**Background**

Orthopaedic workshops want an above-knee leg prosthesis that they can order from a catalogue with a cast and a few measurements, and fit themselves. It is for older people with a short stump who cannot hold a knee straight by muscle. It is a passive left leg: a socket held on by a belt, a locking knee released by hand, a foot, and a soft cover shaped like the sound leg.

**Goals**

- Carry a wearer of 100 kg, and pass the structural tests of ISO 10328 before sale.
- Stay straight as the heel lands. One hand at the hip frees the knee with 20 N at most, and it locks again by itself when straightened.
- Bend at least 105 degrees for sitting, and survive occasional kneeling.
- Weigh no more than 4 kg complete.
- Let the belt out over at least 200 mm.
- Allow tilting by 5 degrees every way at socket, knee and foot during fitting, and turning of the toe.

**Constraints**

- Wearer's heights above the floor: hip joint 840 mm, seat bone 800 mm, knee 465 mm. The foot is 245 mm long, in a shoe with a 10 mm heel.
- The stump ends 145 mm below the seat bone. It measures 155 by 140 mm near the top and 70 mm at its end.
- It must accept the workshops' modular parts: 30 mm tube, four-sided alignment pyramids gripped by M8 set screws, four M6 screws on a 36 mm square, and an M10 foot bolt.
- Sweat, rain and dust; no immersion. Nothing to charge.
- 200 legs a year, at a middle price: cost matters, but after safety.
- The maker has machining, sheet metal, wood, leather, printing, plastics and foam departments. Suppliers do casting, forging, heat treatment, springs, coatings and textiles.

---

**What the leg has to carry**

I take 1000 N as the wearer's weight. At roll-off the floor pushes under the ball of the foot, 100 mm ahead of the tube, which makes 100 N m at the ankle. Higher up, the force leans toward the hip. On a line from the ball of the foot to a hip joint at 840 mm, the repeated moment is down to about 40 N m just above the knee. I still check single overloads with the full 100 N m everywhere.

The 30 mm tube with a 2 mm wall has a section modulus of 1155 mm³, so 100 N m gives 87 MPa. Aluminium 7075-T6, with a fatigue strength of about 160 MPa, is ample there, and it keeps the skeleton light. The standard pyramid is tighter. Its neck is 13.9 mm square, and 100 N m on 448 mm³ is 223 MPa. At the ankle nearly all of that returns at every step, too much for 7075, so the foot adapter is stainless steel 420 with a hardened pyramid. At the knee 40 N m is only 90 MPa, which aluminium would bear there and at the socket. ISO 10328 asks more: for 100 kg it repeats about 1.2 kN on a line some 80 mm off the knee's centre, and 96 N m on the same neck is 214 MPa. Both upper pyramids are therefore hardened 420 steel as well, which bears some 400 MPa at every step. The standard's heel loading is worse at the socket: 1.33 kN some 114 mm off makes 151 N m across the neck's corners, about 480 MPa if the dome takes no share. A knee head all of steel would weigh nearly 0.5 kg more, so its pyramid stands on a 5 mm steel plate, 56 by 38 mm, held on the aluminium head by four M5 screws. At 6 N m they pull about 24 kN together and press the plate down at 12 MPa. 100 N m sideways takes 8 MPa off at its edge, so the joint stays shut.

**A knee that wants to stay straight**

A single hinge is the cheap answer. Suppose I set it 17 mm behind the tube's axis. When the heel lands 50 mm behind the axis, the line to the hip passes the 465 mm knee height 22 mm behind the axis. That is behind the hinge, so the knee folds unless the lock holds.

I choose four pivots instead. From the upper front pivot they lie 25 mm back and 12 mm down, 25 mm back and 80 mm down, and 15 mm forward and 88 mm down. The lines of the links cross 147 mm above the knee and 17 mm behind the tube's axis. The same heel force passes that height only 14 mm back, so it straightens the knee. The price is four 10 mm pins and eight bronze bushes.

The lock is then for stumbles. I allow 60 N m, or 1 kN passing 60 mm behind the crossing point. The front links turn 2.67 times as fast as the knee at first, so they feel 22.5 N m. Two hooks at about 12 mm radius share it, 0.94 kN each. They belong to one bent steel latch astride the knee head, and they drop into notches in the front links' upper eyes. The notches are undercut by 3 degrees, so load draws the hooks in. A lifted hook rides on the round eye and falls in again when the leg is straight.

A lock on the shin side would need its cord to cross the bending joint. On the head, the 1.5 mm cord stays on the thigh. It runs in a nylon sleeve down the socket's outer wall, from an acetal slide near the hip with 10 mm of travel. The latch spring gives 26 N at 7.7 mm from the pivot and the slanting cord pulls at about 21 mm, so the hand needs about 10 N. This rises to about 14 N at full lift, before cord friction.

Kneeling sizes the rear link. I allow 180 N m, or 1 kN at 180 mm. At 124 degrees the link lies on a flat land at the back of the head, which ends 39 mm from its upper pivot. About 3.9 kN across the lower pivot, 29 mm further on, bends the 11 by 12 mm section to 470 MPa, and the push along it brings that to about 500 MPa. The link is therefore milled from 420 steel and tempered to 32 HRC. Head and body are milled from 7075. The front links are laser cut, with hardened notches.

Swing needs little. A plunger under a lobe of the rear link, 17 mm from its pivot, pushes with 56 N. The link turns on the shin side 2.33 times as fast as the knee at first, so this gives about 2 N m toward straight; past about 60 degrees of bend it no longer helps. A phenolic shoe, pressed by 109 N on the 10.5 mm upper eye, drags on the link with about 0.35 N m at a friction of 0.3, which is about 1.1 N m at the knee at first. A screw with a rubber bumper sets the straight position and takes up wear.

**One shell, many stumps**

A shell laminated by hand over every cast fits best, but it is skilled work 200 times a year. Printing shells this size ties up a machine for a long time on each. I mould one 4 mm shell in glass-filled nylon, and let two pieces made to measure do the fitting: a foam liner moulded round the cast, and a printed seat astride the inner rear edge. The outer wall leans inward toward its crest, so the tool needs slides.

The short stump gives little hold against sideways tipping, so the outer wall rises 196 mm above the inner edge. Just above the metal anchor the wall is a ring of about 41 mm radius; 100 N m and 1000 N give 5.6 MPa. The anchor is an aluminium dish bonded to floor and cone, and the four M6 screws pull on it and not on plastic threads.

The belt is leather. The leg weighs some 35 N, and I allow 150 N for a sharp swing.

**Foot and cover**

A hinged ankle adds a bearing and two bumpers at the far end of the leg, where mass is felt most. I use a solid ankle: a maple keel with its grain rising 24 degrees toward the heel, a soft heel wedge, a rubber and canvas toe, and moulded polyurethane foam around them. The M10 bolt at 30 N m pulls about 15 kN. Its 30 mm washer alone would press the wood at 24 MPa across the grain, more than maple stands, so a bonded aluminium sleeve carries the clamp load.

A cover in one piece would bunch behind the knee and fight the bend. I split it in three. The thigh and shin foams are cut back round the joint, and a 3.8 mm sleeve slides over both, glued only at its far ends. A printed cap keeps the sleeve off the latch. A bought stocking hides the laps.

**Putting it together**

The knee is built first as a unit with its steel pyramid screwed on, and the tubes are bonded into their receivers. Anchor, adapter, liner and seat are fixed to the socket. The thigh tube is 81 mm and the shin tube 222 mm for this wearer, both cut to measure. The fitter aligns the bare skeleton, tightens the screws and sets the cord at its screw nipple. Then the cap goes on, the cover is drawn up, and the foot is bolted on from below through a hole closed by a foam plug. Stocking and belt come last. For service the foot comes off and the cover slides down; the thigh section is held only by double-sided tape.

**Check against the brief**

- 100 kg and ISO 10328: the stresses above are acceptable for 1000 N, but the standard's test forces are well above the wearer's weight; to be tested. At 214 MPa I would expect aluminium pyramids to fail at knee and socket; the hardened steel bears some 400 MPa, which doesn't cover the 480 MPa at the socket. Before release the dome's share must be worked out, or a stronger steel chosen there. That pyramid's neck and the four screws under the knee's pyramid are the first places I would watch for fatigue.
- Straight at heel strike: met with the lock shut. The links alone hold for a heel force up to 60 mm behind the axis, where its line passes 16 mm back against the 17 mm limit. That margin is thin, and at the heel's very back edge, 68 mm behind, the lock must hold about 1.5 N m. Spread evenly, even 60 N m presses the hooks' 3.1 by 2.5 mm faces at only 120 MPa. But they are drawn 3 degrees off the notches' undercut flanks, so they touch at an edge and must be cut to match.
- Release: 10 to 14 N calculated against 20 N; cord friction to be tested. Relocking by itself also needs a test with a worn notch.
- Bend: the knee works to 120 degrees against 105, met. The sleeve must stretch by about a quarter at full bend, an estimate still to be tested.
- Kneeling: about 500 MPa in the rear link against a yield of some 800 MPa, acceptable for occasional use; to be tested.
- Mass: I estimate 3.56 kg: 3.47 kg without the cover's foam, and 0.09 kg for its 2.7 litres at 35 g a litre. Foam as heavy as 150 g a litre would make it 3.88 kg at most. Steel at the two upper pyramids accounts for about 0.28 kg of that over aluminium. Both are under 4 kg; to be weighed.
- Belt: the holes give 280 mm against 200 mm, met.
- Alignment: 7 degrees every way at all three pyramids, met. At that tilt the pyramid's corner swings to 13.7 mm in a bore of 14 mm radius. The toe turns at the shin clamp.
- Wearer's sizes: top of the seat pad at 802 mm, knee at 465 mm, foot 247 mm over the stocking, with its heel 10 mm up; met. The liner is moulded to the stump, here 155 by 142 mm near the top and 69 mm at its end, 146 mm below the seat pad's top.
- Modular parts: the 30 mm tube, the pyramids with M8 set screws, the 36 mm screw square and the M10 foot bolt are all used as they stand; met.
- Weather: the pivots are greased but unsealed, so grit will cost them life. That stays open: they need seals, or the buyer must agree to regular regreasing. The bare 7075 needs anodising against sweat, which isn't in the model yet.
- Cost: not costed, so a middle price isn't shown; tool and parts must be priced before release. The shell's tool is the large item at 200 a year, and a right leg or a much larger or smaller stump needs another shell.

design.py (build123d, millimetres) builds the pieces and their assembly, and ends with product, the parts list, where each made piece names the folder of its shop programs. Its other words: bodies: what moves as one, the first standing still; joins: how the copies of a body hold; joints: a tree, each at 0 in the pose drawn; after: joints that move first; holds_by: the pair that keeps a setting, or hand, or load; stops: copies that meet at the end of a range; loops: pins that close a linkage; couples: gears, screws, belts and cables; followers: pushed along until they touch; springs: their two ends; cables: drawn only; order: each copy with the way it comes from, and how far; show: about six seconds of the product at work; stands: false if it is held, hung or bolted down; mounted: what a wall, door or bench holds; along: threaded on before the wire is fixed; slings: cloth or cord fast to two bodies; in_place: wound, tied or threaded where it sits; carries: the load of its use; yearly: how many are made in a year; spec: the ratings, loads, sizes and flows of such a product. Part 1 of 3:

FILE: design.py
"""Above-knee leg prosthesis, left: high socket with a Silesian belt, locking four-bar knee, cushion-heel foot, foam cover, stocking.

The tubes stand on the z axis, the toe points to -x and the outer side is -y.
Angles round the leg: 0 is the front, 90 the outer side, 180 the back, 270 the inner side.
"""
import math
from bisect import bisect
from functools import cache
from itertools import accumulate

from build123d import *


# ---------------------------------------------------------------- outer form
# Foot, from the toe round the heel: top x, z; sole x, z; outer and inner half width; place of the widest line; fullness of the sole.
FOOT = [
    (-179, 33, -179, 25, 6, 7, 0.5, 2),
    (-175, 38, -175, 18, 17, 20, 0.52, 2.3),
    (-167, 40.5, -167, 12, 31, 30, 0.56, 2.6),
    (-152, 42.5, -152, 6.5, 44, 36, 0.6, 3),
    (-130, 45, -130, 2, 54, 38, 0.64, 3.2),
    (-105, 53.5, -104, 0, 56, 38, 0.68, 3.2),
    (-82, 66, -72, 3, 54, 35, 0.7, 3.2),
    (-65, 79, -35, 7, 48, 33, 0.7, 3.2),
    (-53, 88, 3, 9, 44, 32, 0.7, 3.2),
    (-47, 92, 39, 10, 43, 33, 0.66, 2.8),
    (-43.5, 94.5, 61, 19, 41, 33, 0.6, 2.5),
    (-40.5, 97, 68, 41, 38, 33, 0.55, 2.3),
    (-38, 100, 62, 69, 37, 33, 0.52, 2.1),
    (-36, 107, 54, 97, 35, 33, 0.5, 2),
]
# Leg and hip: z, front x, back x, outer and inner half width.
LEG = [
    (125, -35, 50, 34, 34), (160, -35, 48, 33, 33), (210, -39, 48, 37, 37), (265, -46, 53, 43, 43),
    (320, -51, 66, 52, 52), (370, -56, 72, 55, 55), (420, -61, 65, 55, 55), (465, -71, 54, 55, 55),
    (505, -79, 48, 56, 56), (555, -82, 54, 62, 62), (610, -91, 65, 71, 69), (665, -97, 72, 78, 73),
    (715, -99, 71, 80, 73), (750, -96, 70, 78, 75), (790, -103, 77, 83, 80), (830, -113, 90, 87, 84),
    (870, -117, 98, 89, 85), (910, -114, 98, 88, 84), (950, -107, 89, 81, 78), (990, -87, 68, 69, 64),
]
TOE_CLEFTS = [(-2, 1.4), (-19, 0.9), (-33, 0.8)]  # y and depth of the hollows between the toes
TOE_ROOT_X = -140
TOE_OUT = 5
AROUND = [270 + 6 * k for k in range(60)]
KNIT = 0.8  # the stocking's thickness
WELT, HEM, FOLD = 82, 14, 0.6  # depth of the doubled welt and of its hem, and what each adds
STOCKING_TOP = [(0, 784), (30, 799), (60, 807), (84, 811), (100, 801), (124, 788), (150, 778), (180, 770), (210, 766), (270, 764), (300, 766), (330, 773)]

# ---------------------------------------------------------------- socket
SOCKET_Z, SOCKET_BASE_R, SOCKET_FLOOR, FLOOR_BLEND, BOWL = 632, 37, 4, 2.5, 160  # the bowl under the cover
BASE_FLARE, BASE_ROUND, BASE_RISE = 25, 16, 45  # it starts as a round cone, which passes into the bowl over the rise
SOCKET_WALL = 4
BRIM = [(0, 924, 0), (30, 977, 0), (60, 988, 0), (90, 981, 0), (120, 949, 0), (150, 881, 0), (180, 839, 0), (210, 800, 0), (240, 792, 0), (270, 790, 2), (300, 804, 2), (330, 831, 1)]
# The rolled edge, from the outer wall over the crown to the inner wall: below the crown, outward.
BEAD = [(14, 0), (11.5, 0.3), (9, 1.2), (5.6, 2.1), (2.2, 2.4), (0.6, 1.8), (0, 0.2), (0.6, -1.4), (2.2, -2), (5.6, -2.1), (9, -2.9), (11.5, -3.7), (14, -4)]
BRIM_Z, SHELF_ANGLE, LEVEL_SPAN, LEVEL_FADE = 792, 225, 72, 31  # the edge is level at the inner rear, over so many degrees
# The shelf that the seat bone rests on is bonded astride that edge. Its section, below the crown and outward, in runs
SHELF_T, SHELF_DEPTH, SHELF_OUT, SHELF_IN, SHELF_GLUE = 4, 30, 10, -21, 0.1
SHELF = [[(below, -SOCKET_WALL - SHELF_GLUE) for below in (SHELF_DEPTH, 20, 10, 2)], [(0, -2)], [(0, 2.2)], [(1, 3.2)], [(5, 3.2)], [(5, 5.5)], [(0, SHELF_OUT)], [(-SHELF_T, SHELF_OUT)],
         [(-SHELF_T, SHELF_IN + 2), (-2, SHELF_IN + 0.5), (1, SHELF_IN)], [(SHELF_DEPTH, -10)]]
SHELF_SPANS, SHELF_CORNER, SEAT_PAD_T = (70, 60), 9, 6  # degrees along its outer and its inner edge
# The wearer's stump, whose cast shapes the inside of the liner: z, front x, back x, outer and inner half width
STUMP = [(656, -34.5, 34.5, 34.5, 34.5), (672, -49, 41, 43, 42), (695, -66, 48, 54, 51), (725, -77, 53, 63, 58), (755, -84, 58, 68, 64), (776, -91, 64, 73, 69)]
LINER_GLUE, LINER_FADE, VENT_D = 0.1, 12, 6
BOLT_SQUARE = 36  # four-hole socket adapter, M6 on a 36 mm square
ANCHOR_T, ANCHOR_GLUE, ANCHOR_EDGE, ANCHOR_RECESS = 10, 0.2, 4, (34, 7)
END_PAD_D, END_PAD_T = 68, 10
GUARD_AT, GUARD_SLANT, GUARD_L, GUARD_W, GUARD_T, GUARD_R = (804, 330), 40, 44, 16, 3, 80  # leather under the inner front edge
VALVE_AT, VALVE_D, VALVE_FLANGE, VALVE_GLUE, FINGER_HOLE_D = (662, 315), 10, 16, 0.2, 22
SEAT_D, SEAT_GRIP, SEAT_SLOPE = 14, 4.4, 3.5  # flat seats for the three sleeve nuts
NUT_HOLE_D, VALVE_HOLE_D, PLATE_HOLE_D, END_HOLE_D = 6.1, 10.2, 6.6, 10.2
NUT_D, NUT_FLANGE_D, NUT_FLANGE_T = 6, 15, 1.2  # bonded in flush with its seat, so that the screw clamps metal on metal

# ---------------------------------------------------------------- belt
# Bends of a strap: u, v of the line where it starts, heading, angle, radius. Rows: its two edges u, v and u, v, and the bulge between them.
TAB_AT, TAB_SLANT, TAB_LIFT, TAB_PIVOT = (939, 96), 45, 1.2, (-5, -7)
BELT_BENDS = [(30, -10, 0, 40, 150), (156, -32, 27, 39, 62), (208, 6, 54, 39, 92), (276, 63, 29, 69, 64), (349, 124, 41, 40, 40)]  # behind the socket
BELT_END, BELT_END_HEADING = (437, 194), 42
BELT_T, TAB_T, FLAP_T, FACING_T, PAD_T = 2, 3, 1, 2, 4
BELT_ROWS = [(-11, -17, -11, 3, -5), (0, -20, 2, 3, 0), (16, -27, 20, -3.5, 0), (33, -37, 42, -4, 0), (50, -48, 66, -1, 0), (72, -57, 90, -4, 0),
             (98, -63, 114, -9, 0), (124, -66, 134, -12, 0), (148, -62, 151, -11, 0), (172, -50, 165, -4, 0), (197, -31, 178, 9, 0), (224, -10, 192, 26, 0),
             (263, 18, 228, 59, 0), (301, 48, 265, 90, 0), (345, 86, 309, 127, 0), (376, 118, 350, 147, 0), (404, 147, 387, 166, 0), (425, 166, 408, 185, 0), (445, 185, 429, 203, 0)]
TAB_ROWS = [(-12, -18, -12, 4, -6), (0, -22, 2, 4, 0), (16, -28, 21, -2.5, 0), (33, -39, 43, -2.5, 4), (53, -51, 70, 1.5, 12)]
FLAP_BENDS = BELT_BENDS[:1]  # the padded flap leaves the belt where that turns round the back
FLAP_ROWS = [(53.5, -51.5, 70.5, 1, 12), (74, -62, 92, -1, 5), (97, -71, 115, -2, 0), (120, -78, 137, -5, 0), (139, -78, 154, -10, 0), (155, -67, 167, -19, 1), (165, -55, 173, -30, 3)]
FACING_ROWS = [(55.5, -48.5, 71.5, -3.5, 10.5), (75, -59, 90, -7, 5), (96, -68, 110, -9, 0), (116, -74, 128, -12, 0), (132, -73, 141, -16, 0), (144, -64, 151, -23, 1), (152, -53, 156, -33, 3)]
PAD_ROWS = [(230, -2, 200, 30, -10), (261, 20, 230, 57, 0), (299, 50, 267, 88, 0), (339, 85, 307, 121, 10)]
STRAP_W, STRAP_T, STRAP_LIFT = 25, 3, 7
STRAP_BENDS = [(-193, 0, -13, 45, 69), (-119, 0, -1, 44, 46), (62, 0, -2, 73, 34), (118, 0, -8, 43, 100)]
STRAP_TAIL, STRAP_TIP, STRAP_POINT, STRAP_POINT_W = -184, 197, 8, 10
STRAP_HOLE_D, HOLE_PITCH, STUD_U, PRONG_U = 4.5, 28, 124, 10
STUD_HOLES, STUD_SLIT = [STUD_U + k * HOLE_PITCH for k in range(-1, 3)], (6, 0.8)  # the slits that pass the stud's head
STRAP_HOLES = STUD_HOLES + [PRONG_U + k * HOLE_PITCH for k in range(-6, 2)]
BUCKLE_RIVETS, KEEPER_U, KEEPER_W, KEEPER_T = (-10, -21), -36, 10, 1.5
ROSETTE_D, ROSETTE_NECK_D, ROSETTE_T, ROSETTE_NECK, ROSETTE_BORE, ROSETTE_SINK = 18, 8, 2.5, 5.2, 4.5, 9.2
PIVOT_WASHER_D, PIVOT_WASHER_T, PIVOT_WASHER_BORE = 12, 1, 4.3  # under the rosette's neck
SEAM_IN, SEAM_W, SEAM_DEPTH = 3, 0.6, 0.3  # the grooves that the stitches lie in

# ---------------------------------------------------------------- release slide and cord
CORD_ANGLE, CORD_D, CORD_SLEEVE_D, CORD_SLEEVE_Z = 84, 1.5, 3, (668, 804)
SLIDE_Z, SLIDE_LIFT, SLIDE_LEAN, SLIDE_TRAVEL = 861, 2, 5, 10  # the hook is out after 4.5 of the travel
SLIDE_T, SLIDE_HEAD_R, SLIDE_BODY_R, SLIDE_BODY_Y = 3, 7, 15, -19
LIP_H, LIP_W, WING_SPAN, WING_Y = 8, 4.5, 51, -21
SPACER_D, SPACER_BORE, SLIDE_SLOT_W, SLIDE_PLAY = 6, 4.2, 6.2, 0.3
RAIL_W, RAIL_Y, RAIL_T, RAIL_CORNER, RAIL_HOLE_D, CHANNEL_DEPTH = 11, (-24, 5), 2.5, 3, 4.3, 1  # a channel in the slide's back runs on the rail
RAIL_PIN_Y, RAIL_PIN_D, RAIL_PIN_L, RAIL_PIN_HOLE_D, RAIL_PAD_D = -19, 3, 6, 3.1, 8  # a pin in the socket's wall keeps the rail from turning
NIPPLE_D, NIPPLE_H = 5, 5  # the screw nipple that sets the cord's length
EYE_X, EYE_Y, EYE_R, EYE_W = 5.2, -17, 3, 2.5  # the two hooked slots that the cord's spare end is laced through
CORD_HOLE_D, CORD_HOLE_Z = 2, 5

# ---------------------------------------------------------------- modular adapters
TUBE_D, TUBE_WALL, TUBE_CHAMFER = 30, 2, 0.5  # standard 30 mm prosthetic tube
# Standard prosthetic pyramid and its receiver, measured from the centre of the dome; the receiver tilts 7 degrees every way.
DOME_R, DOME_BASE, DOME_TOP = 22, 12, 19
PYRAMID_TOP, PYRAMID_W, PYRAMID_D, FLANK, ROOT_R = 29, 17.5, 20.5, 14, 2.5
GRIP_Z, SET_SCREW_L = 25.2, 14
MOUTH_Z, MOUTH_D, RECEIVER_D, RECEIVER_BORE, TUBE_SEAT_Z, RECEIVER_END = 15, 40, 48, 28, 36, 62
SLEEVE_D, SLEEVE_BORE, LEAD_IN = 36, 30.1, 0.6
LUG_X, LUG_END, LUG_W, LUG_H, LUG_SEAT, LUG_FILLET = -19.5, -25.5, 18, 14, 8, 5.5  # the screw lies close to the tube, so that the lugs do not tip into it
SLIT_W, SLIT_R, SLIT_X = 2, 25, -36
CLAMP_SCREW_L = 18
PLATE_D, PLATE_T = 74, 6  # it backs the socket's floor out to the wall

# ---------------------------------------------------------------- knee, measured from the tube's axis at the upper front pivot
KNEE_Z, FLEXION = 465, 120
UPPER_FRONT, UPPER_REAR, LOWER_REAR, LOWER_FRONT = (-8, 0), (17, -12), (17, -80), (-23, -88)
KNEE_W, BOSS_R, END_PLAY = 38, 11.5, 0.2
PIN_D, PIN_PLAY, PIN_END_D, PIN_PRESS = 10, 0.06, 8, 0.02  # a bush closes by up to half this play when it is pressed in
PIN_GROOVE_D, PIN_GROOVE_R, PIN_CHAMFER, LINK_SCREW_L = 7.8, 4, 0.5, 6  # a rear pin is pressed into its link, and a set screw stands in its groove
BUSH_D, BUSH_L, BUSH_PRESS, WASHER_D, WASHER_T = 13, 11, 0.05, 17, 1
HEAD_TOP, HEAD_FRONT, HEAD_BACK, HEAD_ROOF = 27, -30, 31, 12
# The steel pyramid stands on a plate on the head, which ends short of the lifted latch; its screws end above the latch pin.
KNEE_PLATE, KNEE_PLATE_R, KNEE_PLATE_T, KNEE_HOLE_D, KNEE_SINK_D, KNEE_SCREW_L = (56, KNEE_W), 5, 5, 5.5, 11.4, 12
KNEE_SCREWS = [(x, y) for x in (-21, 21) for y in (-12.5, 12.5)]
LAND_FLEXION, LAND_FROM, LAND_HOLLOW_R = 124, 22, 6  # in kneeling the rear link lies flat on a land at the head's back, from so far along it
NOSE_X, NOSE_BOTTOM = -24, -21
CHIN_FRONT, CHIN_X, CHIN_TOP, CHIN_BOTTOM, STOP_Z = -3, 9.5, -27, -44, -35
# The stop screw is turned in until the latch only just drops; its rubber has room to bulge until the link meets the screw's rim.
STOP_D, STOP_PITCH, STOP_L, STOP_TIP_D, STOP_TIP_L, STOP_HEX, STOP_HEX_DEPTH = 12, 1, 14, 10.7, 1.5, 5, 4
BUMPER_D, BUMPER_T, BUMPER_SEAT_D, BUMPER_PROUD = 8, 3, 9, 0.3
CAP_CENTRE, CAP_R, CAP_CROWN, CAP_TOP, CAP_WALL, CAP_GAP = (-8, 6), 54, 4, 14, 3.5, 0.3  # the cover slides over the cap, clear of latch and chin
CAP_SCREW_Y, CAP_SCREW_L, CAP_GRIP, CAP_HOLE_D, CAP_SINK_D = 12, 12, 4, 5.5, 10
FRONT_LINK_T, FRONT_LINK_W, LOCK_EYE_R, LOWER_EYE_R = 4, 13, 13.5, 9
REAR_LINK_T, REAR_LINK_W, REAR_EYE_R = 12, 11, 10.5
LOBE, LOBE_R = (0, -77), 5
SLOT_W = REAR_LINK_T + 2 * (WASHER_T + END_PLAY)
LINK_Y = KNEE_W / 2 + WASHER_T + END_PLAY
BODY_FLOOR, BODY_WALL_X, BODY_SEAT, BODY_BOTTOM = -95.5, -9, -119, -149
STEM_D, FLANGE_Z, FLANGE_T, CUP_BORE, GUIDE_D, GUIDE_L, PLUNGER_TRAVEL = 8, -108, 5, 15, 9.4, 14, 12
CUP_THREAD, CUP_PITCH, CUP_ROOF, CUP_TOP, CUP_THREAD_L, CUP_D, CUP_FLOOR, CUP_HEX = 20, 1.5, -101.5, -108, 14, 18, 4, 6
ASSIST_D, ASSIST_WIRE, ASSIST_COILS, ASSIST_FREE, ASSIST_FITTED = 14, 2, 16, 66, 55  # 56 to 112 N
SHOE_D, SHOE_PLAY, SHOE_L, FRICTION_SCREW_D, FRICTION_SCREW_L, FRICTION_THREAD = 8.5, 0.2, 7, 10, 10, 13
BRAKE_D, BRAKE_WIRE, BRAKE_COILS, BRAKE_FREE, BRAKE_FITTED = 8, 1.6, 4, 15, 13
LOCK_ANGLE, LOCK_R, LOCK_ARM, NOTCH_R, NOTCH_W, HOOK_R, HOOK_GAP = 195, 12, 18, 8.8, 7, 10.4, 0.1
NOTCH_RAKE = 3  # the flank is undercut, so that load draws the hook in
HOOK_ROOT_R, HOOK_BACK = 1.6, 20  # the hook's root is a round relief behind the notch's corner; the edge above it rests on the link's eye
LATCH_T, LATCH_BEND_R, LATCH_BRIDGE_X, LATCH_LOW, LATCH_HIGH, LATCH_SWING = 2.5, 4, -35.5, 10, 26, 22
TAIL_W, TAIL_X, TAIL_HOLE_D, CORD_X = 12, -53.5, 2.5, -49
LATCH_PIN_D, LATCH_PIN_PLAY, LATCH_PIN_L = 5, 0.03, 52
CLIP_Y, CLIP_GROOVE_D, CLIP_GROOVE_W, CLIP_D, CLIP_T = 23.4, 4, 0.8, 9, 0.7  # grooves for DIN 6799 E-clips
LOCK_SPRING_Z, LOCK_SPRING_D, LOCK_SPRING_WIRE, LOCK_SPRING_COILS, LOCK_SPRING_FREE, LOCK_SPRING_X = 22, 6, 0.9, 10, 23.5, -18
LOCK_SPRING_BORE = LOCK_SPRING_D + 0.5

# ---------------------------------------------------------------- foot, in its own frame: inside
ANKLE_Z = 96
FOOT_FLANGE_D, FOOT_FLANGE_T, SPIGOT_D, SPIGOT_L, FOOT_THREAD_L, DOWEL_X, DOWEL_D = 49, 4, 18, 12, 17, 21, 4
RIM_D, RIM_T = 53, 1.8  # the flange's rim holds the cover's plate down
KEEL_W, KEEL_FLAT_Z, KEEL_BACK, BOLT_SEAT_Z, BOLT_WAY_D, BOLT_HOLE_D = 40, 21, 30, 45, 31, 10.5
KEEL_GRAIN = 24  # the grain rises from the toe to the heel, midway between the keel's underside and its instep
FOOT_WASHER_D, FOOT_WASHER_T, FOOT_BOLT_L = 30, 2.5, 55
# A sleeve bonded through the keel takes the bolt's 15 kN, and leads the ankle's moment into the wood along its grain.
KEEL_BORE, KEEL_GLUE, SPIGOT_SEAT = 24, 0.2, (SPIGOT_D + 0.1, SPIGOT_L + 1)
KEEL_DOWEL, KEEL_PILOT = (DOWEL_D + 0.3, 9), (2.1, 13)  # holes: across, deep
KEEL = [(KEEL_BACK, ANKLE_Z, 0), (-22, ANKLE_Z, 0), (-42, 92, -20), (-112, KEEL_FLAT_Z + 4.5, 6), (-118, KEEL_FLAT_Z, 0), (-48, KEEL_FLAT_Z + 20, 20), (KEEL_BACK - 10, 54, 10)]
BELTING_T, BELTING_W, BELTING_X = 4, 40, (-158, -48)
BELTING_SCREWS = [(-91, 0), (-76, -10), (-76, 10), (-58, -10), (-58, 10)]
BELTING_Z = KEEL_FLAT_Z - BELTING_T
SOLE_TOP = [(-164, -10), (-162, BELTING_Z), (-44, BELTING_Z), (-30, 21), (90, 27)]
WEDGE_TOP = [(-22, 25.5), (90, 52)]
PLUG_T, PLUG_PRESS, CONNECTION_T = 10, 2, 2
FOOT_DENSITY, WEDGE_DENSITY, SOLE_DENSITY = 0.25, 0.2, 0.35  # g/cm3 of the three foams that carry the wearer

# ---------------------------------------------------------------- foam cover, three sections under the stocking
# The knee section is a long sleeve. It is glued only under its top edge and at the tip of its tongue, and slides on talc between them,
# so that the bent knee stretches its whole front: by a fifth in sitting, and by a quarter at full flexion.
COVER_TOP, COVER_GRIP_Z, KNEE_FOAM_T, KNEE_FOAM_PLAY = 722, 695, 3.8, 0.1
KNEE_FOAM_TOP, KNEE_WAIST_Z = 645, 510
KNEE_FOAM_HEM = [(-90, 175), (-12, 175), (-4, 375), (90, 375)]  # x, z: the tongue runs down the shin
THIGH_FOAM_END = [(-80, 478), (80, 580)]  # x, z: both are cut back behind the knee, where the leg folds
SHIN_FOAM_END = [(-80, 413), (-38, 413), (-20, 436), (80, 388)]  # and the shin's in front, where the knee cap passes
THIGH_ROOM, SHIN_ROOM = [(590, -70, 44, 52), (476, -64, 36, 42)], [(440, -53, 46, 43), (362, -44, 44, 41)]  # round the knee: z, front, back, half width
SHIN_BORE = [(314, 33), (295, 17), (270, 15), (175, 20), (150, 25.5), (ANKLE_Z + CONNECTION_T, 27.5)]  # z, radius


# ================================================================ form helpers
def blend(xs, rows, x):
    """The row at x, on smooth curves through the given rows."""
    k = min(max(bisect(xs, x) - 1, 0), len(xs) - 2)

    def slope(i):
        a, b = max(i - 1, 0), min(i + 1, len(xs) - 1)
        if i in (a, b):
            return [(q - p) / (xs[b] - xs[a]) for p, q in zip(rows[a], rows[b])]
        g, h = xs[i] - xs[a], xs[b] - xs[i]
        return [((m - p) / g * h + (q - m) / h * g) / (g + h) for p, m, q in zip(rows[a], rows[i], rows[b])]

    h = xs[k + 1] - xs[k]
    t = (x - xs[k]) / h
    return [(1 + 2 * t) * (1 - t) ** 2 * a + t * (1 - t) ** 2 * h * p + t * t * (3 - 2 * t) * b + t * t * (t - 1) * h * q
            for a, b, p, q in zip(rows[k], rows[k + 1], slope(k), slope(k + 1))]


def round_leg(table, angle):
    """The values of a table that runs once round the leg."""
    return blend([r[0] + turn for turn in (-360, 0, 360) for r in table], [r[1:] for r in table] * 3, angle % 360)


def ease(t):
    t = min(max(t, 0), 1)
    return t * t * (3 - 2 * t)


def steps(a, b, most):
    n = max(math.ceil(abs(b - a) / most), 1)
    return [a + (b - a) * k / n for k in range(n + 1)]


def toward(angle):
    return Vector(-math.cos(math.radians(angle)), -math.sin(math.radians(angle)), 0)


ROWS = FOOT + [(front, z, back, z, outer, inner, 0.5, 2) for z, front, back, outer, inner in LEG]
_spans = [max(math.dist(a[:2], b[:2]), math.dist(a[2:4], b[2:4]), math.hypot(a[0] - b[0], a[4] - b[4])) for a, b in zip(ROWS, ROWS[1:len(FOOT) + 1])]
STATIONS = [LEG[0][0] - run for run in accumulate(reversed(_spans))][::-1] + [row[0] for row in LEG]  # above the ankle a station is its height
FOOT_STATIONS = [s for a, b in zip(STATIONS, STATIONS[1:len(FOOT) + 1]) for s in (a, (a + b) / 2)] + [LEG[0][0]]


@cache
def section(station):
    return blend(STATIONS, ROWS, station)


def form(station, angle):
    """A point of the leg's outer form."""
    fx, fz, bx, bz, outer, inner, widest, full = section(station)
    c, s = math.cos(math.radians(angle)), math.sin(math.radians(angle))
    r = 1 if c > 0 else (abs(c) ** full + abs(s) ** full) ** (-1 / full)
    t = widest - r * c * (widest if c > 0 else 1 - widest)
    x, y, z = fx + (bx - fx) * t, -r * s * (outer if s > 0 else inner), fz + (bz - fz) * t
    if x < TOE_ROOT_X:
        z -= ease((TOE_ROOT_X - x) / 20) * ease((fz - bz - 12) / 12) * ease(c) * sum(depth * math.exp(-((y - at) / 4) ** 2) for at, depth in TOE_CLEFTS)
    turn = math.radians(TOE_OUT * ease((ANKLE_Z + 80 - z) / 70))
    return Vector(x * math.cos(turn) - y * math.sin(turn), x * math.sin(turn) + y * math.cos(turn), z)


def normal(surface, station, angle):
    return (surface(station, angle + 0.5) - surface(station, angle - 0.5)).cross(surface(station + 0.5, angle) - surface(station - 0.5, angle)).normalized()


def level(surface, z, angle, out):
    """The point at height z that lies so far outside a surface."""
    n = normal(surface, z, angle)
    return surface(z, angle) + Vector(n.X, n.Y, 0) * (out / (1 - n.Z ** 2))


def over_cord(angle):
    return math.exp(-((angle % 360 - CORD_ANGLE) / 6) ** 2)


def skin(station, angle, out=0.0):
    """A point so far outside the stocking, which rises in a ridge over the cord."""
    if station == STATIONS[0]:
        return form(station, angle) + toward(TOE_OUT) * out
    if station < LEG[0][0]:
        return form(station, angle) + normal(form, station, angle) * out
    return level(form, station, angle, out + (CORD_SLEEVE_D + 0.4) * over_cord(angle) * ease((station - COVER_GRIP_Z) / 50))


def ankle(z, angle, out):
    """The same at a true height near the ankle, where the sections fan out."""
    low, high = STATIONS[6], LEG[1][0]
    for _ in range(22):
        middle = (low + high) / 2
        low, high = (middle, high) if skin(middle, angle, out).Z < z else (low, middle)
    point = skin(low, angle, out)
    return Vector(point.X, point.Y, z)


def bowl(z, angle):
    """The socket's outside: the form of the hip, drawn in below to the round base."""
    base, rise = toward(angle) * SOCKET_BASE_R + Vector(0, 0, z), z - SOCKET_Z
    cone = base + toward(angle) * rise * math.tan(math.radians(BASE_FLARE))
    cup = base + (level(form, z, angle, -KNIT) - base) * (1 - max(1 - rise / BOWL, 0) ** 2.2)
    return cone + (cup - cone) * ease((rise - BASE_ROUND) / BASE_RISE)


def on_socket(z, angle, out=0.0):
    """The plane that touches the socket there: x level, y up the wall, z outward."""
    n = normal(bowl, z, angle)
    return Plane(bowl(z, angle) + n * out, x_dir=Vector(0, 0, 1).cross(n), z_dir=n)


def ring(point):
    points = [point(a) for a in AROUND]
    return Wire([Edge.make_spline(points + points[:1], parameters=list(range(len(AROUND) + 1)))])


def sewn(faces):
    solid = Solid(Shell(faces))
    return solid if solid.volume > 0 else Solid(solid.wrapped.Reversed())


def hull(*runs, closed=False):
    """The solid inside runs of rings: each run is one smooth loft, straight bands join them, and the ends are capped or meet."""
    faces = [face for run in runs if len(run) > 1 for face in Shell.make_loft(run).faces()]
    for a, b in zip(runs, runs[1:] + runs[:1] * closed):
        if a[-1] is not b[0]:
            faces += Shell.make_loft([a[-1], b[0]], ruled=True).faces()
    for end in () if closed else (runs[0][0], runs[-1][-1]):
        faces.append(Face(end))
    return sewn(faces)


def outline(circles):
    """A face bounded by lines and arcs that run anticlockwise round circles (x, y, radius); a negative radius is a hollow, 0 a corner."""
    ways = []
    for (x0, y0, r0), (x1, y1, r1) in zip(circles, circles[1:] + circles[:1]):
        ways.append(math.atan2(y1 - y0, x1 - x0) - math.asin((r1 - r0) / math.hypot(x1 - x0, y1 - y0)))
    at = lambda c, way: Vector(c[0] + c[2] * math.sin(way), c[1] - c[2] * math.cos(way))
    edges = []
    for k, c in enumerate(circles):
        come, go = ways[k - 1], ways[k]
        sweep = (go - come) % math.tau - math.tau * (c[2] < 0)
        if c[2]:
            edges.append(Edge.make_three_point_arc(at(c, come), at(c, come + sweep / 2), at(c, go)))
        edges.append(Edge.make_line(at(c, go), at(circles[(k + 1) % len(circles)], go)))
    return Face(Wire(edges))


def polar(centre, angle, along, aside=0.0):
    c, s = math.cos(math.radians(angle)), math.sin(math.radians(angle))
    return centre[0] + along * c - aside * s, centre[1] + along * s + aside * c


def turned(profile):
    """The solid that a half section (radius, z) sweeps when it is revolved about z."""
    with BuildSketch(Plane.XZ) as half:
        Polygon(*profile, align=None)
    return Solid.revolve(half.sketch.face(), 360, Axis.Z)


def peg(at, way, d, length):
    return Solid.make_cylinder(d / 2, length, Plane(at, z_dir=way))


def slab(face, width):
    """A side outline (x, z), drawn out evenly to both sides."""
    return Solid.extrude(Plane.XZ.offset(-width / 2) * face, (0, -width, 0))


# ================================================================ straps
def swept(bends, u, v):
    """For each bend that a point of the flat strap has entered: the bend, its direction, and the angle passed."""
    for bend in bends:
        way = Vector(*polar((0, 0), bend[2], 1))
        passed = Vector(u - bend[0], v - bend[1]).dot(way) / bend[4]
        yield bend, way, min(max(passed, 0), math.radians(bend[3]))
        if passed < math.radians(bend[3]):
            return


def folded(bends, u, v, w):
    """Where the point u, v of a flat strap, w above its inner face, lies once it is bent."""
    point = Vector(u, v, w)
    for bend, way, angle in reversed(list(swept(bends, u, v))):
        centre = Vector(bend[0], bend[1], -bend[4])
        point = centre + (point - way * (angle * bend[4]) - centre).rotate(Axis((0, 0, 0), (-way.Y, way.X, 0)), math.degrees(angle))
    return point


def on_strap(bends, u, v, w, heading=0):
    here = folded(bends, u, v, w)
    return Plane(here, x_dir=folded(bends, *polar((u, v), heading, 0.01), w) - here, z_dir=folded(bends, u, v, w + 1) - here).location


def across(row, t):
    """The point t of the way across a row."""
    u0, v0, u1, v1, bulge = row
    rise = 4 * t * (1 - t) * bulge / math.hypot(u1 - u0, v1 - v0)
    return u0 + (u1 - u0) * t + (v1 - v0) * rise, v0 + (v1 - v0) * t - (u1 - u0) * rise


def close_rows(rows):
    return [blend(range(len(rows)), rows, k / 6) for k in range(6 * len(rows) - 5)]


def strap(bends, w, thickness, *runs):
    """A layer of leather or felt through runs of rows."""
    def cut_across(row):
        under, over = ([folded(bends, *across(row, t / 6), h) for t in range(7)] for h in (w, w + thickness))
        sides = [Edge.make_spline(points, parameters=list(range(7))) for points in (under, over[::-1])]
        return Wire([sides[0], Edge.make_line(under[-1], over[-1]), sides[1], Edge.make_line(over[0], under[0])]), sides

    cuts = [[cut_across(row) for row in run] for run in runs]
    faces = [face for run in cuts for face in Shell.make_loft([wire for wire, _ in run]).faces()]
    faces += [Face.make_surface_from_curves(under, over.reversed(True)) for _, (under, over) in (cuts[0][0], cuts[-1][-1])]
    return sewn(faces)


def seam(bends, w, line):
    """The groove of a seam along a line of spots, in the face at height w."""
    ways = [math.degrees(math.atan2(b[1] - a[1], b[0] - a[0])) for a, b in zip(line[:1] + line, line[1:] + line[-1:])]
    return strap(bends, w - SEAM_DEPTH, 2 * SEAM_DEPTH, [(*polar(spot, way, 0, -SEAM_W / 2), *polar(spot, way, 0, SEAM_W / 2), 0) for spot, way in zip(line, ways)])


def edge_seams(rows):
    """The two lines that run just inside a strap's edges."""
    shares = [SEAM_IN / math.dist(row[:2], row[2:4]) for row in rows]
    return [[across((*row[:4], 0), abs(side - share)) for row, share in zip(rows, shares)] for side in (0, 1)]


BELT = on_socket(*TAB_AT, TAB_LIFT).location * Rot(0, 0, -TAB_SLANT)
BUCKLE = BELT * on_strap(BELT_BENDS, *BELT_END, 0, BELT_END_HEADING)
STRAP = BUCKLE * Pos(0, 0, STRAP_LIFT) * on_strap(STRAP_BENDS, 0, 0, 0).inverse()
STUD_FOOT = 1
PIVOT_SEAT = BELT * Pos(*TAB_PIVOT)
STUD_SEAT = STRAP * on_strap(STRAP_BENDS, STUD_U, 0, -STUD_FOOT)
SLIDE_SEAT = on_socket(SLIDE_Z, CORD_ANGLE, SLIDE_LIFT).location * Rot(0, 0, -SLIDE_LEAN)
VALVE_SEAT = on_socket(*VALVE_AT, VALVE_GLUE).location
WASHER_SEAT, RAIL_SEAT = PIVOT_SEAT * Pos(0, 0, -PIVOT_WASHER_T), SLIDE_SEAT * Pos(0, 0, CHANNEL_DEPTH - RAIL_T)
SEATS = [WASHER_SEAT, STUD_SEAT, RAIL_SEAT]
RIVET_SPOTS = [polar(BELT_END, BELT_END_HEADING, u) for u in BUCKLE_RIVETS]
RIVET_HOLE_D, PIVOT_HOLE_D = 4.2, ROSETTE_NECK_D + 0.3
STRAP_TAPER = (STRAP_W, (STRAP_W + STRAP_POINT_W) / 2, STRAP_POINT_W)
STRAP_RUNS = [[(u, -w / 2, u, w / 2, 0) for u, w in run] for run in (
    list(zip(steps(STRAP_TAIL, STRAP_TAIL + STRAP_POINT, STRAP_POINT / 2), STRAP_TAPER[::-1])),
    [(u, STRAP_W) for u in steps(STRAP_TAIL + STRAP_POINT, STRAP_TIP - STRAP_POINT, 7)],
    list(zip(steps(STRAP_TIP - STRAP_POINT, STRAP_TIP, STRAP_POINT / 2), STRAP_TAPER)))]
STRAP_SEAMS = edge_seams(STRAP_RUNS[1])
TAB_SEAMS = [*edge_seams(close_rows(TAB_ROWS)[:-2]), [across((*close_rows(TAB_ROWS)[-2][:4], 0), t) for t in steps(0.08, 0.92, 0.1)]]


def make_belt():
    with BuildPart() as belt:
        add(strap(BELT_BENDS, 0, BELT_T, close_rows(BELT_ROWS)))
        with Locations(TAB_PIVOT):
            Cylinder(PIVOT_HOLE_D / 2, 10, mode=Mode.SUBTRACT)
        with Locations(*[on_strap(BELT_BENDS, *spot, 0) for spot in RIVET_SPOTS]):
            Cylinder(RIVET_HOLE_D / 2, 10, mode=Mode.SUBTRACT)
    return belt.part


def make_rear_tab():
    with BuildPart() as tab:
        add(strap(BELT_BENDS, BELT_T, TAB_T, close_rows(TAB_ROWS)))
        with Locations(TAB_PIVOT):
            Cylinder(PIVOT_HOLE_D / 2, 20, mode=Mode.SUBTRACT)
        add([seam(BELT_BENDS, BELT_T + TAB_T, line) for line in TAB_SEAMS], mode=Mode.SUBTRACT)
    return tab.part


def make_flap():
    with BuildPart() as flap:
        add(strap(FLAP_BENDS, BELT_T, FLAP_T, close_rows(FLAP_ROWS)))
    return flap.part


def make_flap_facing():
    with BuildPart() as facing:
        add(strap(FLAP_BENDS, BELT_T + FLAP_T, FACING_T, close_rows(FACING_ROWS)))
    return facing.part


def make_belt_pad():
    with BuildPart() as pad:
        add(strap(BELT_BENDS, -PAD_T, PAD_T, close_rows(PAD_ROWS)))
    return pad.part


def make_front_strap():
    with BuildPart() as front:
        add(strap(STRAP_BENDS, 0, STRAP_T, *STRAP_RUNS))
        with Locations(*[on_strap(STRAP_BENDS, u, 0, 0) for u in STRAP_HOLES]):
            Cylinder(STRAP_HOLE_D / 2, 10, mode=Mode.SUBTRACT)
        with Locations(*[on_strap(STRAP_BENDS, u - STUD_SLIT[0] / 2, 0, 0) for u in STUD_HOLES]):
            Box(*STUD_SLIT, 10, mode=Mode.SUBTRACT)
        add([seam(STRAP_BENDS, STRAP_T, line) for line in STRAP_SEAMS], mode=Mode.SUBTRACT)
    return front.part


KEEPER_IN, KEEPER_R, KEEPER_SEAM = (STRAP_W + 3, STRAP_LIFT + STRAP_T + 0.5), 2, 0.5


def make_keeper():
    with BuildPart() as keeper:
        with BuildSketch(Plane.YZ):
            with Locations((0, KEEPER_IN[1] / 2)):
                RectangleRounded(KEEPER_IN[0] + 2 * KEEPER_T, KEEPER_IN[1] + 2 * KEEPER_T, KEEPER_R + KEEPER_T)
                RectangleRounded(*KEEPER_IN, KEEPER_R, mode=Mode.SUBTRACT)
            Rectangle(KEEPER_SEAM, 4 * KEEPER_T, mode=Mode.SUBTRACT)
        extrude(amount=KEEPER_W / 2, both=True)
    return keeper.part


def make_buckle():
    """Bought 25 mm buckle with a rivet plate."""
    heel, toe, side = Vector(1, 0, 4.5), Vector(21, 0, STRAP_LIFT + STRAP_T + 1.7), STRAP_W / 2 + 2
    with BuildPart() as buckle:
        with Locations((-13, 0, BELT_T + 0.5)):
            Box(28, 22, 1)
        add(peg(heel - Vector(0, 11, 0), (0, 1, 0), 4.8, 22))
        with BuildSketch(Plane((heel + toe) / 2, x_dir=toe - heel, z_dir=(toe - heel).cross(Vector(0, 1, 0)))):
            RectangleRounded((toe - heel).length + 3, 2 * side + 3, 4)
            RectangleRounded((toe - heel).length - 3, 2 * side - 3, 1, mode=Mode.SUBTRACT)
        extrude(amount=1.2, both=True)
        with BuildLine(Plane.XZ) as prong:
            FilletPolyline((1, 4.5), (PRONG_U - 1, 4.5), (PRONG_U + 1, 12.5), (toe.X + 1, 13.6), radius=2)
        with BuildSketch(Plane(heel, z_dir=(1, 0, 0))):
            Circle(1.1)
        sweep(path=prong.line)
        with Locations(*[(u, 0, BELT_T) for u in BUCKLE_RIVETS]):
            Cylinder(RIVET_HOLE_D / 2, 4, mode=Mode.SUBTRACT)
    return buckle.part


ROSETTE_TOP = ROSETTE_NECK + ROSETTE_T
ROSETTE_SIDE = [(ROSETTE_NECK_D / 2 - 0.3, 0), (ROSETTE_NECK_D / 2, 0.3), (ROSETTE_NECK_D / 2, ROSETTE_NECK), (ROSETTE_D / 2, ROSETTE_NECK),
                (ROSETTE_D / 2, ROSETTE_TOP - 1.5), (ROSETTE_D / 2 - 3, ROSETTE_TOP)]


def make_rosette():
    """The pivot that the belt hangs on."""
    with BuildPart() as rosette:
        add(turned([(0, 0), *ROSETTE_SIDE, (0, ROSETTE_TOP)]))
        with Locations((0, 0, ROSETTE_TOP)):
            CounterSinkHole(ROSETTE_BORE / 2, ROSETTE_SINK / 2, ROSETTE_TOP, 90)
    return rosette.part


def make_button_stud():
    """Bought M4 button stud."""
    with BuildPart() as stud:
        add(turned([(0, -5), (2, -5), (2, 0), (4.5, 0), (4.5, STUD_FOOT), (2.1, STUD_FOOT), (2.1, 6), (0, 6)]))
        with Locations((0, 0, STUD_FOOT + STRAP_T + 2.6)):
            Sphere(3.2)
    return stud.part


def make_sleeve_nut():
    """Bought M4 sleeve nut with a knurled barrel; z = 0 is the face under its flange."""
    with BuildPart() as nut:
        add(turned([(2, -NUT_FLANGE_T), (NUT_FLANGE_D / 2 - 0.6, -NUT_FLANGE_T), (NUT_FLANGE_D / 2, -0.6), (NUT_FLANGE_D / 2, 0), (NUT_D / 2, 0), (NUT_D / 2, SEAT_GRIP), (2, SEAT_GRIP)]))
    return nut.part


# ================================================================ socket
def at_shelf(angle, span, fade):
    """1 within a span about the shelf, and 0 beyond the fade."""
    return ease((span / 2 + fade - abs(angle % 360 - SHELF_ANGLE)) / fade)


def crest(angle):
    """Height and flare of the edge."""
    share = at_shelf(angle, LEVEL_SPAN, LEVEL_FADE)
    return [plain + (flat - plain) * share for plain, flat in zip(round_leg(BRIM, angle), (BRIM_Z, 0))]


@cache
def brim(angle, below):
    """Height and angle of the spot that lies so far below the edge, measured square to it."""
    z = crest(angle)[0]
    mm_a_degree = (bowl(z, angle + 0.5) - bowl(z, angle - 0.5)).length
    slope = math.atan2(crest(angle + 6)[0] - crest(angle - 6)[0], 12 * mm_a_degree)
    return z - below * math.cos(slope), angle + below * math.sin(slope) / mm_a_degree


def bead_point(angle, below, out):
    return level(bowl, *brim(angle, below), out + crest(angle)[1] * ease((BEAD[0][0] - below) / (BEAD[0][0] - BEAD[4][0])))


def wall_rings(bottom, out):
    """Rings that are level at the base and rise to the foot of the rolled edge."""
    def spot(angle, t):
        z, turned_to = brim(angle, BEAD[0][0])
        return bottom + BOWL * t + (z - bottom - BOWL) * t ** 3, angle + (turned_to - angle) * t ** 3

    return [ring(lambda a: level(bowl, *spot(a, t), out)) for t in steps(0, 1, 1 / 24)]


FLOOR_Z = SOCKET_Z + SOCKET_FLOOR
CORNERS = [(x * BOLT_SQUARE / 2, y * BOLT_SQUARE / 2) for x, y in ((1, 1), (-1, 1), (-1, -1), (1, -1))]
FLOOR = Pos(0, 0, SOCKET_Z) * Rot(180, 0, 0)
RAIL_PAD = RAIL_SEAT * Pos(0, RAIL_PIN_Y)
SOCKET_HOLES = [*[(seat, NUT_HOLE_D) for seat in SEATS], (RAIL_PAD, RAIL_PIN_HOLE_D), (VALVE_SEAT, VALVE_HOLE_D),
                *[(FLOOR * Pos(spot), PLATE_HOLE_D) for spot in CORNERS], (FLOOR, END_HOLE_D)]


def socket_runs():
    """Up the outer wall, over the rolled edge, down the inner wall and round into the floor."""
    rise = FLOOR_BLEND * math.cos(math.radians(BASE_FLARE))
    outside, inside = wall_rings(SOCKET_Z, 0), wall_rings(FLOOR_Z + rise, -SOCKET_WALL)[::-1]
    bead = [outside[-1], *[ring(lambda a: bead_point(a, *spot)) for spot in BEAD[1:-1]], inside[0]]
    corner = [inside[-1], *[ring(lambda a: level(bowl, FLOOR_Z + rise * (1 - t) ** 2, a, -SOCKET_WALL) - toward(a) * FLOOR_BLEND * t * t) for t in (0.5, 1)]]
    return [outside, *[bead[k:k + 3] for k in range(0, len(bead) - 1, 2)], inside, corner]


def pad_cone(seat, d, depth=0):
    return seat * Pos(0, 0, -depth - SEAT_SLOPE) * Solid.make_cone(d / 2 + SEAT_SLOPE, d / 2, SEAT_SLOPE)


def outer_pads():
    return [*[pad_cone(seat, SEAT_D) for seat in SEATS], pad_cone(RAIL_PAD, RAIL_PAD_D)]


def nut_rooms():
    return [pad_cone(seat, NUT_FLANGE_D + 1, SEAT_GRIP) for seat in SEATS]


def make_socket():
    shell = hull(*socket_runs())
    with BuildPart() as socket:
        add(shell)
        add(outer_pads())
        add(nut_rooms(), mode=Mode.SUBTRACT)
        add([place * peg((0, 0, 1), (0, 0, -1), d, SOCKET_WALL + 2.5) for place, d in SOCKET_HOLES], mode=Mode.SUBTRACT)
    return socket.part


ANCHOR_R = SOCKET_BASE_R + SOCKET_FLOOR * math.tan(math.radians(BASE_FLARE)) - (SOCKET_WALL + ANCHOR_GLUE) / math.cos(math.radians(BASE_FLARE))
ANCHOR_TOP_R, ANCHOR_RIM = ANCHOR_R + (ANCHOR_T - 1) * math.tan(math.radians(BASE_FLARE)), 1


def make_socket_anchor():
    (recess_d, recess), rim = ANCHOR_RECESS, ANCHOR_T - ANCHOR_RIM
    with BuildPart() as anchor:
        add(turned([(0, recess), (recess_d / 2, recess), (recess_d / 2, 0), (ANCHOR_R, 0), (ANCHOR_TOP_R, rim), (ANCHOR_TOP_R, ANCHOR_T), (0, ANCHOR_T)]))
        fillet(anchor.edges().group_by(Axis.Z)[0].sort_by(SortBy.RADIUS)[-1], ANCHOR_EDGE)
        add([peg(spot, (0, 0, 1), 6, ANCHOR_T) for spot in CORNERS], mode=Mode.SUBTRACT)
    return anchor.part


def disc(d, t, bore=0):
    with BuildPart() as part:
        with BuildSketch():
            Circle(d / 2)
            if bore:
                Circle(bore / 2, mode=Mode.SUBTRACT)
        extrude(amount=t)
    return part.part


def make_end_pad():
    return disc(END_PAD_D, END_PAD_T)


def stump(z, angle):
    """A point of the liner's inside, which runs straight down round the end pad."""
    front, back, outer, inner = blend([row[0] for row in STUMP], [row[1:] for row in STUMP], max(z, STUMP[0][0]))
    way = toward(angle)
    return Vector((front + back + (back - front) * way.X) / 2, way.Y * (outer if way.Y < 0 else inner), z)


def liner_runs():
    """Its outside and its inside, from the anchor up to an edge that dips under the shelf."""
    low, high, dip = FLOOR_Z + ANCHOR_T, STUMP[-1][0], BRIM_Z - SHELF_DEPTH - 0.5
    top = lambda a: high + (dip - high) * at_shelf(a, LEVEL_SPAN, LINER_FADE)
    outside = [ring(lambda a: level(bowl, low + (top(a) - low) * t, a, -SOCKET_WALL - LINER_GLUE)) for t in steps(0, 1, 1 / 14)]
    inside = [ring(lambda a: stump(STUMP[0][0] + (top(a) - STUMP[0][0]) * t, a)) for t in steps(0, 1, 1 / 10)]
    return outside, [ring(lambda a: toward(a) * END_PAD_D / 2 + Vector(0, 0, low))], inside


def vent():
    """The air's way from the stump to the valve."""
    return peg((VALVE_SEAT * Pos(0, 0, -SOCKET_WALL)).position - Vector(0, 30, 0), (0, 1, 0), VENT_D, 100)


def make_liner():
    outside, foot, inside = liner_runs()
    blank = hull(outside, inside[::-1], foot, closed=True)
    with BuildPart() as liner:
        add(blank)
        add(vent(), mode=Mode.SUBTRACT)
    return liner.part


def shelf_outline(grown):
    """The shelf seen from above, so much wider on both long sides."""
    outer, inner = ([tuple(level(bowl, BRIM_Z + SHELF_T, a, out))[:2] for a in steps(SHELF_ANGLE - span / 2, SHELF_ANGLE + span / 2, 8)]
                    for span, out in zip(SHELF_SPANS, (SHELF_OUT + grown, SHELF_IN - grown)))
    with BuildSketch() as shape:
        with BuildLine():
            Spline(*outer)
            Line(outer[-1], inner[-1])
            Spline(*inner[::-1])
            Line(inner[0], outer[0])
        make_face()
        fillet(shape.vertices(), SHELF_CORNER + grown)
    return shape.sketch.face()


def make_ischial_seat():
    hoop = hull(*[[ring(lambda a: level(bowl, BRIM_Z - below, a, out)) for below, out in run] for run in SHELF], closed=True)
    plan = Pos(0, 0, BRIM_Z) * shelf_outline(1.5)
    with BuildPart() as seat:
        add(hoop)
        extrude(plan, 2 * SHELF_DEPTH, both=True, mode=Mode.INTERSECT)
    return seat.part


def make_seat_pad():
    shape = shelf_outline(0)
    with BuildPart() as pad:
        extrude(shape, SEAT_PAD_T, dir=(0, 0, 1))
    return pad.part


GUARD_FLAT = 6
GUARD_BENDS = [(GUARD_FLAT, 0, -GUARD_SLANT, math.degrees((GUARD_L - 2 * GUARD_FLAT) * math.cos(math.radians(GUARD_SLANT)) / GUARD_R), GUARD_R)]
GUARD_ROWS = [(u, -GUARD_W / 2, u, GUARD_W / 2, bulge) for u, bulge in ((0, -3), (GUARD_L / 4, 0), (GUARD_L * 3 / 4, 0), (GUARD_L, 3))]
GUARD_SEAT = on_socket(*GUARD_AT).location * Rot(0, 0, GUARD_SLANT)


def make_brim_guard():
    with BuildPart() as guard:
        add(strap(GUARD_BENDS, 0, GUARD_T, close_rows(GUARD_ROWS)))
    return guard.part


def make_valve():
    """Bought one-way valve: it lets the air out as the stump goes in, and in again when it is pressed."""
    with BuildPart() as valve:
        add(turned([(1.5, -3.5), (VALVE_D / 2, -3.5), (VALVE_D / 2, 0), (VALVE_FLANGE / 2, 0), (VALVE_FLANGE / 2, 2), (VALVE_FLANGE / 2 - 1.5, 3.5), (1.5, 3.5)]))
    return valve.part


def slide_outline():
    return outline([(0, 1.5, SLIDE_HEAD_R), (0, SLIDE_BODY_Y, SLIDE_BODY_R)])


def lip_outline():
    """The finger lip: a bow round the slide's lower edge with a wing at each side."""
    with BuildSketch() as lip:
        with Locations((0, SLIDE_BODY_Y)):
            Circle(SLIDE_BODY_R)
        with Locations((0, WING_Y)):
            SlotOverall(WING_SPAN, LIP_W)
        with Locations((0, SLIDE_BODY_Y)):
            Circle(SLIDE_BODY_R - LIP_W, mode=Mode.SUBTRACT)
        with Locations((0, WING_Y + LIP_W / 2)):
            Rectangle(WING_SPAN, WING_SPAN, align=(Align.CENTER, Align.MIN), mode=Mode.SUBTRACT)
    return lip.sketch.face()


EYES = [((side * (EYE_X + EYE_R - 0.6), EYE_Y + 4), (side * (EYE_X + EYE_R / 2), EYE_Y - EYE_R), (side * (EYE_X - EYE_R + 0.4), EYE_Y - EYE_R + 0.5)) for side in (-1, 1)]


def make_release_slide():
    base, lip = slide_outline(), lip_outline()
    with BuildPart() as slide:
        extrude(base, SLIDE_T, dir=(0, 0, 1))
        extrude(lip, LIP_H, dir=(0, 0, 1))
        with BuildSketch():
            with Locations((0, -SLIDE_TRAVEL / 2)):
                SlotCenterToCenter(SLIDE_TRAVEL, SLIDE_SLOT_W, rotation=90)
            for points in EYES:
                SlotArc(Edge.make_three_point_arc(*points), EYE_W)
        extrude(amount=SLIDE_T, mode=Mode.SUBTRACT)
        Box(RAIL_W + SLIDE_PLAY, 2 * WING_SPAN, 2 * CHANNEL_DEPTH, mode=Mode.SUBTRACT)
        add(peg((0, SLIDE_BODY_Y - SLIDE_BODY_R, CORD_HOLE_Z), (0, 1, 0), CORD_HOLE_D, LIP_W + 0.5), mode=Mode.SUBTRACT)
    return slide.part


def make_slide_rail():
    with BuildPart() as rail:
        with BuildSketch():
            with Locations((0, sum(RAIL_Y) / 2)):
                RectangleRounded(RAIL_W, RAIL_Y[1] - RAIL_Y[0], RAIL_CORNER)
            Circle(RAIL_HOLE_D / 2, mode=Mode.SUBTRACT)
            with Locations((0, RAIL_PIN_Y)):
                Circle(RAIL_PIN_D / 2, mode=Mode.SUBTRACT)
        extrude(amount=RAIL_T)
    return rail.part

SPACER_L = SLIDE_T - CHANNEL_DEPTH + SLIDE_PLAY


def make_slide_spacer():
    return disc(SPACER_D, SPACER_L, SPACER_BORE)


NIPPLE_Y = SLIDE_BODY_Y - SLIDE_BODY_R + LIP_W + NIPPLE_D / 2


def make_cord_nipple():
    """Bought screw nipple: its slotted screw pinches the cord in the cross hole."""
    with BuildPart() as nipple:
        add(turned([(0, 0), (NIPPLE_D / 2, 0), (NIPPLE_D / 2, NIPPLE_H), (1.5, NIPPLE_H), (1.5, NIPPLE_H + 1), (0, NIPPLE_H + 1)]))
        with Locations((0, 0, NIPPLE_H + 1)):
            Box(0.6, NIPPLE_D, 1.6, mode=Mode.SUBTRACT)
        add(peg((0, -NIPPLE_D, CORD_HOLE_Z - SLIDE_T), (0, 1, 0), CORD_HOLE_D, 2 * NIPPLE_D), mode=Mode.SUBTRACT)
    return nipple.part


CORD_WAY = [on_socket(z, CORD_ANGLE, CORD_SLEEVE_D / 2).origin for z in steps(*CORD_SLEEVE_Z[::-1], 17)]


def make_cord_sleeve():
    """Bought nylon tube."""
    path = Edge.make_spline(CORD_WAY)
    with BuildPart() as sleeve:
        with BuildSketch(Plane(path @ 0, z_dir=path % 0)):
            Circle(CORD_SLEEVE_D / 2)
            Circle(CORD_HOLE_D / 2, mode=Mode.SUBTRACT)
        sweep(path=path)
    return sleeve.part


# ================================================================ pyramids, receivers and tubes
def on_dome(z):
    return math.sqrt(DOME_R ** 2 - z * z)


def flank_at(z):
    """Half the pyramid's width at z."""
    return PYRAMID_W / 2 - (PYRAMID_TOP - z) * math.tan(math.radians(FLANK))


ROOT_Z = DOME_TOP + ROOT_R
ROOT_X = flank_at(ROOT_Z) + ROOT_R / math.cos(math.radians(FLANK))  # the centre of the radius between flank and dome


@cache
def pyramid():
    flank = slab(outline([(DOME_R, PYRAMID_TOP + 1, 0), (flank_at(PYRAMID_TOP + 1), PYRAMID_TOP + 1, 0), (ROOT_X, ROOT_Z, ROOT_R), (DOME_R, DOME_TOP, 0)]), 2 * DOME_R)
    with BuildPart() as part:
        with BuildSketch(Plane.XZ):
            with BuildLine():
                RadiusArc((on_dome(DOME_BASE), DOME_BASE), (on_dome(DOME_TOP), DOME_TOP), -DOME_R)
                Polyline((on_dome(DOME_TOP), DOME_TOP), (PYRAMID_D / 2, DOME_TOP), (PYRAMID_D / 2, PYRAMID_TOP), (0, PYRAMID_TOP), (0, DOME_BASE), (on_dome(DOME_BASE), DOME_BASE))
            make_face()
        revolve(axis=Axis.Z)
        with PolarLocations(0, 4):
            add(flank, mode=Mode.SUBTRACT)
    return part.part.solid()


# Each set screw stands square to a flank: z = 0 is its tip, and z points outward.
GRIPS = [Rot(0, 0, a) * Pos(flank_at(GRIP_Z), 0, GRIP_Z) * Rot(0, 90 + FLANK, 0) for a in (0, 90, 180, 270)]
SHOULDER_Z = MOUTH_Z + (RECEIVER_D - MOUTH_D) / 2 / math.tan(math.radians(FLANK))


def receiver_bore():
    """From the rim of the seat on the dome to the lead-in for the tube."""
    return [(RECEIVER_BORE / 2, math.sqrt(DOME_R ** 2 - RECEIVER_BORE ** 2 / 4)), (RECEIVER_BORE / 2, TUBE_SEAT_Z - 4),
            (TUBE_D / 2 - TUBE_WALL, TUBE_SEAT_Z - 3), (TUBE_D / 2 - TUBE_WALL, TUBE_SEAT_Z),
            (SLEEVE_BORE / 2, TUBE_SEAT_Z), (SLEEVE_BORE / 2, RECEIVER_END - LEAD_IN), (SLEEVE_BORE / 2 + LEAD_IN, RECEIVER_END)]


RECEIVER_SIDE = [(MOUTH_D / 2, MOUTH_Z), (RECEIVER_D / 2, SHOULDER_Z), (RECEIVER_D / 2, SHOULDER_Z + 1.5),
                 (SLEEVE_D / 2, SHOULDER_Z + 7.5), (SLEEVE_D / 2, RECEIVER_END - 0.5), (SLEEVE_D / 2 - 0.5, RECEIVER_END)]


@cache
def receiver():
    bore = receiver_bore()
    with BuildPart() as part:
        with BuildSketch(Plane.XZ):
            with BuildLine():
                RadiusArc((on_dome(MOUTH_Z), MOUTH_Z), bore[0], -DOME_R)
                Polyline(*bore, *RECEIVER_SIDE[::-1], (on_dome(MOUTH_Z), MOUTH_Z))
            make_face()
        revolve(axis=Axis.Z)
        with Locations(*GRIPS):
            Cylinder(4, 20, align=(Align.CENTER, Align.CENTER, Align.MIN), mode=Mode.SUBTRACT)
    return part.part.solid()


def lug_outline():
    """A tube sleeve with the lug for its clamp screw."""
    y = LUG_W / 2 + LUG_FILLET
    x = -math.sqrt((SLEEVE_D / 2 + LUG_FILLET + 0.01) ** 2 - y * y)
    return outline([(0, 0, SLEEVE_D / 2), (x, y, -LUG_FILLET), (LUG_END + 2, LUG_W / 2 - 2, 2), (LUG_END + 2, 2 - LUG_W / 2, 2), (x, -y, -LUG_FILLET)])


def clamp_cuts(z, outward):
    """The slit and the M5 screw's holes, for a sleeve whose screw lies at z and whose mouth looks up (1) or down (-1)."""
    return [peg((SLIT_X, -SLIT_W / 2, z), (0, 1, 0), 2 * SLIT_R, SLIT_W),
            Solid.make_box(2 * SLIT_R, SLIT_W, SLIT_R, Plane((SLIT_X - SLIT_R, -SLIT_W / 2, z - SLIT_R * (outward < 0)))),
            peg((LUG_X, 0, z), (0, 1, 0), 5, 20), peg((LUG_X, 0, z), (0, -1, 0), 5.5, 20), peg((LUG_X, -LUG_SEAT, z), (0, -1, 0), 9.5, 20)]


def make_tube_receiver():
    with BuildPart() as part:
        add(receiver())
    return part.part


CLAMP_SCREW_Z = RECEIVER_END - LUG_H / 2


def make_tube_clamp():
    body, lug = receiver(), lug_outline()
    with BuildPart() as clamp:
        extrude(Pos(0, 0, RECEIVER_END - LUG_H) * lug, LUG_H, dir=(0, 0, 1))
        add(turned([(0, TUBE_SEAT_Z), *receiver_bore()[-3:], (0, RECEIVER_END)]), mode=Mode.SUBTRACT)
        add(body)
        add(clamp_cuts(CLAMP_SCREW_Z, 1), mode=Mode.SUBTRACT)
    return clamp.part


SINK_D, PLATE_SCREW_L = 13.6, PLATE_T + SOCKET_FLOOR + ANCHOR_T


def make_socket_adapter():
    top = pyramid()
    with BuildPart() as adapter:
        with BuildSketch(Plane.XY.offset(DOME_BASE - PLATE_T)):
            Circle(PLATE_D / 2)
        extrude(amount=PLATE_T)
        add(top)
        with Locations(*[(x, y, DOME_BASE) for x, y in CORNERS]):
            CounterSinkHole(PLATE_HOLE_D / 2, SINK_D / 2, PLATE_T, 90)
    return adapter.part


FOOT_FLANGE_Z = DOME_BASE - FOOT_FLANGE_T
SPIGOT_END = FOOT_FLANGE_Z - SPIGOT_L
FOOT_DRILL_L = FOOT_THREAD_L + 2.5
FOOT_SIDE = [(SPIGOT_D / 2 - 0.8, SPIGOT_END), (SPIGOT_D / 2, SPIGOT_END + 0.8), (SPIGOT_D / 2, FOOT_FLANGE_Z), (FOOT_FLANGE_D / 2, FOOT_FLANGE_Z),
             (FOOT_FLANGE_D / 2, DOME_BASE - RIM_T), (RIM_D / 2, DOME_BASE - RIM_T), (RIM_D / 2, DOME_BASE - 0.5), (RIM_D / 2 - 0.5, DOME_BASE)]
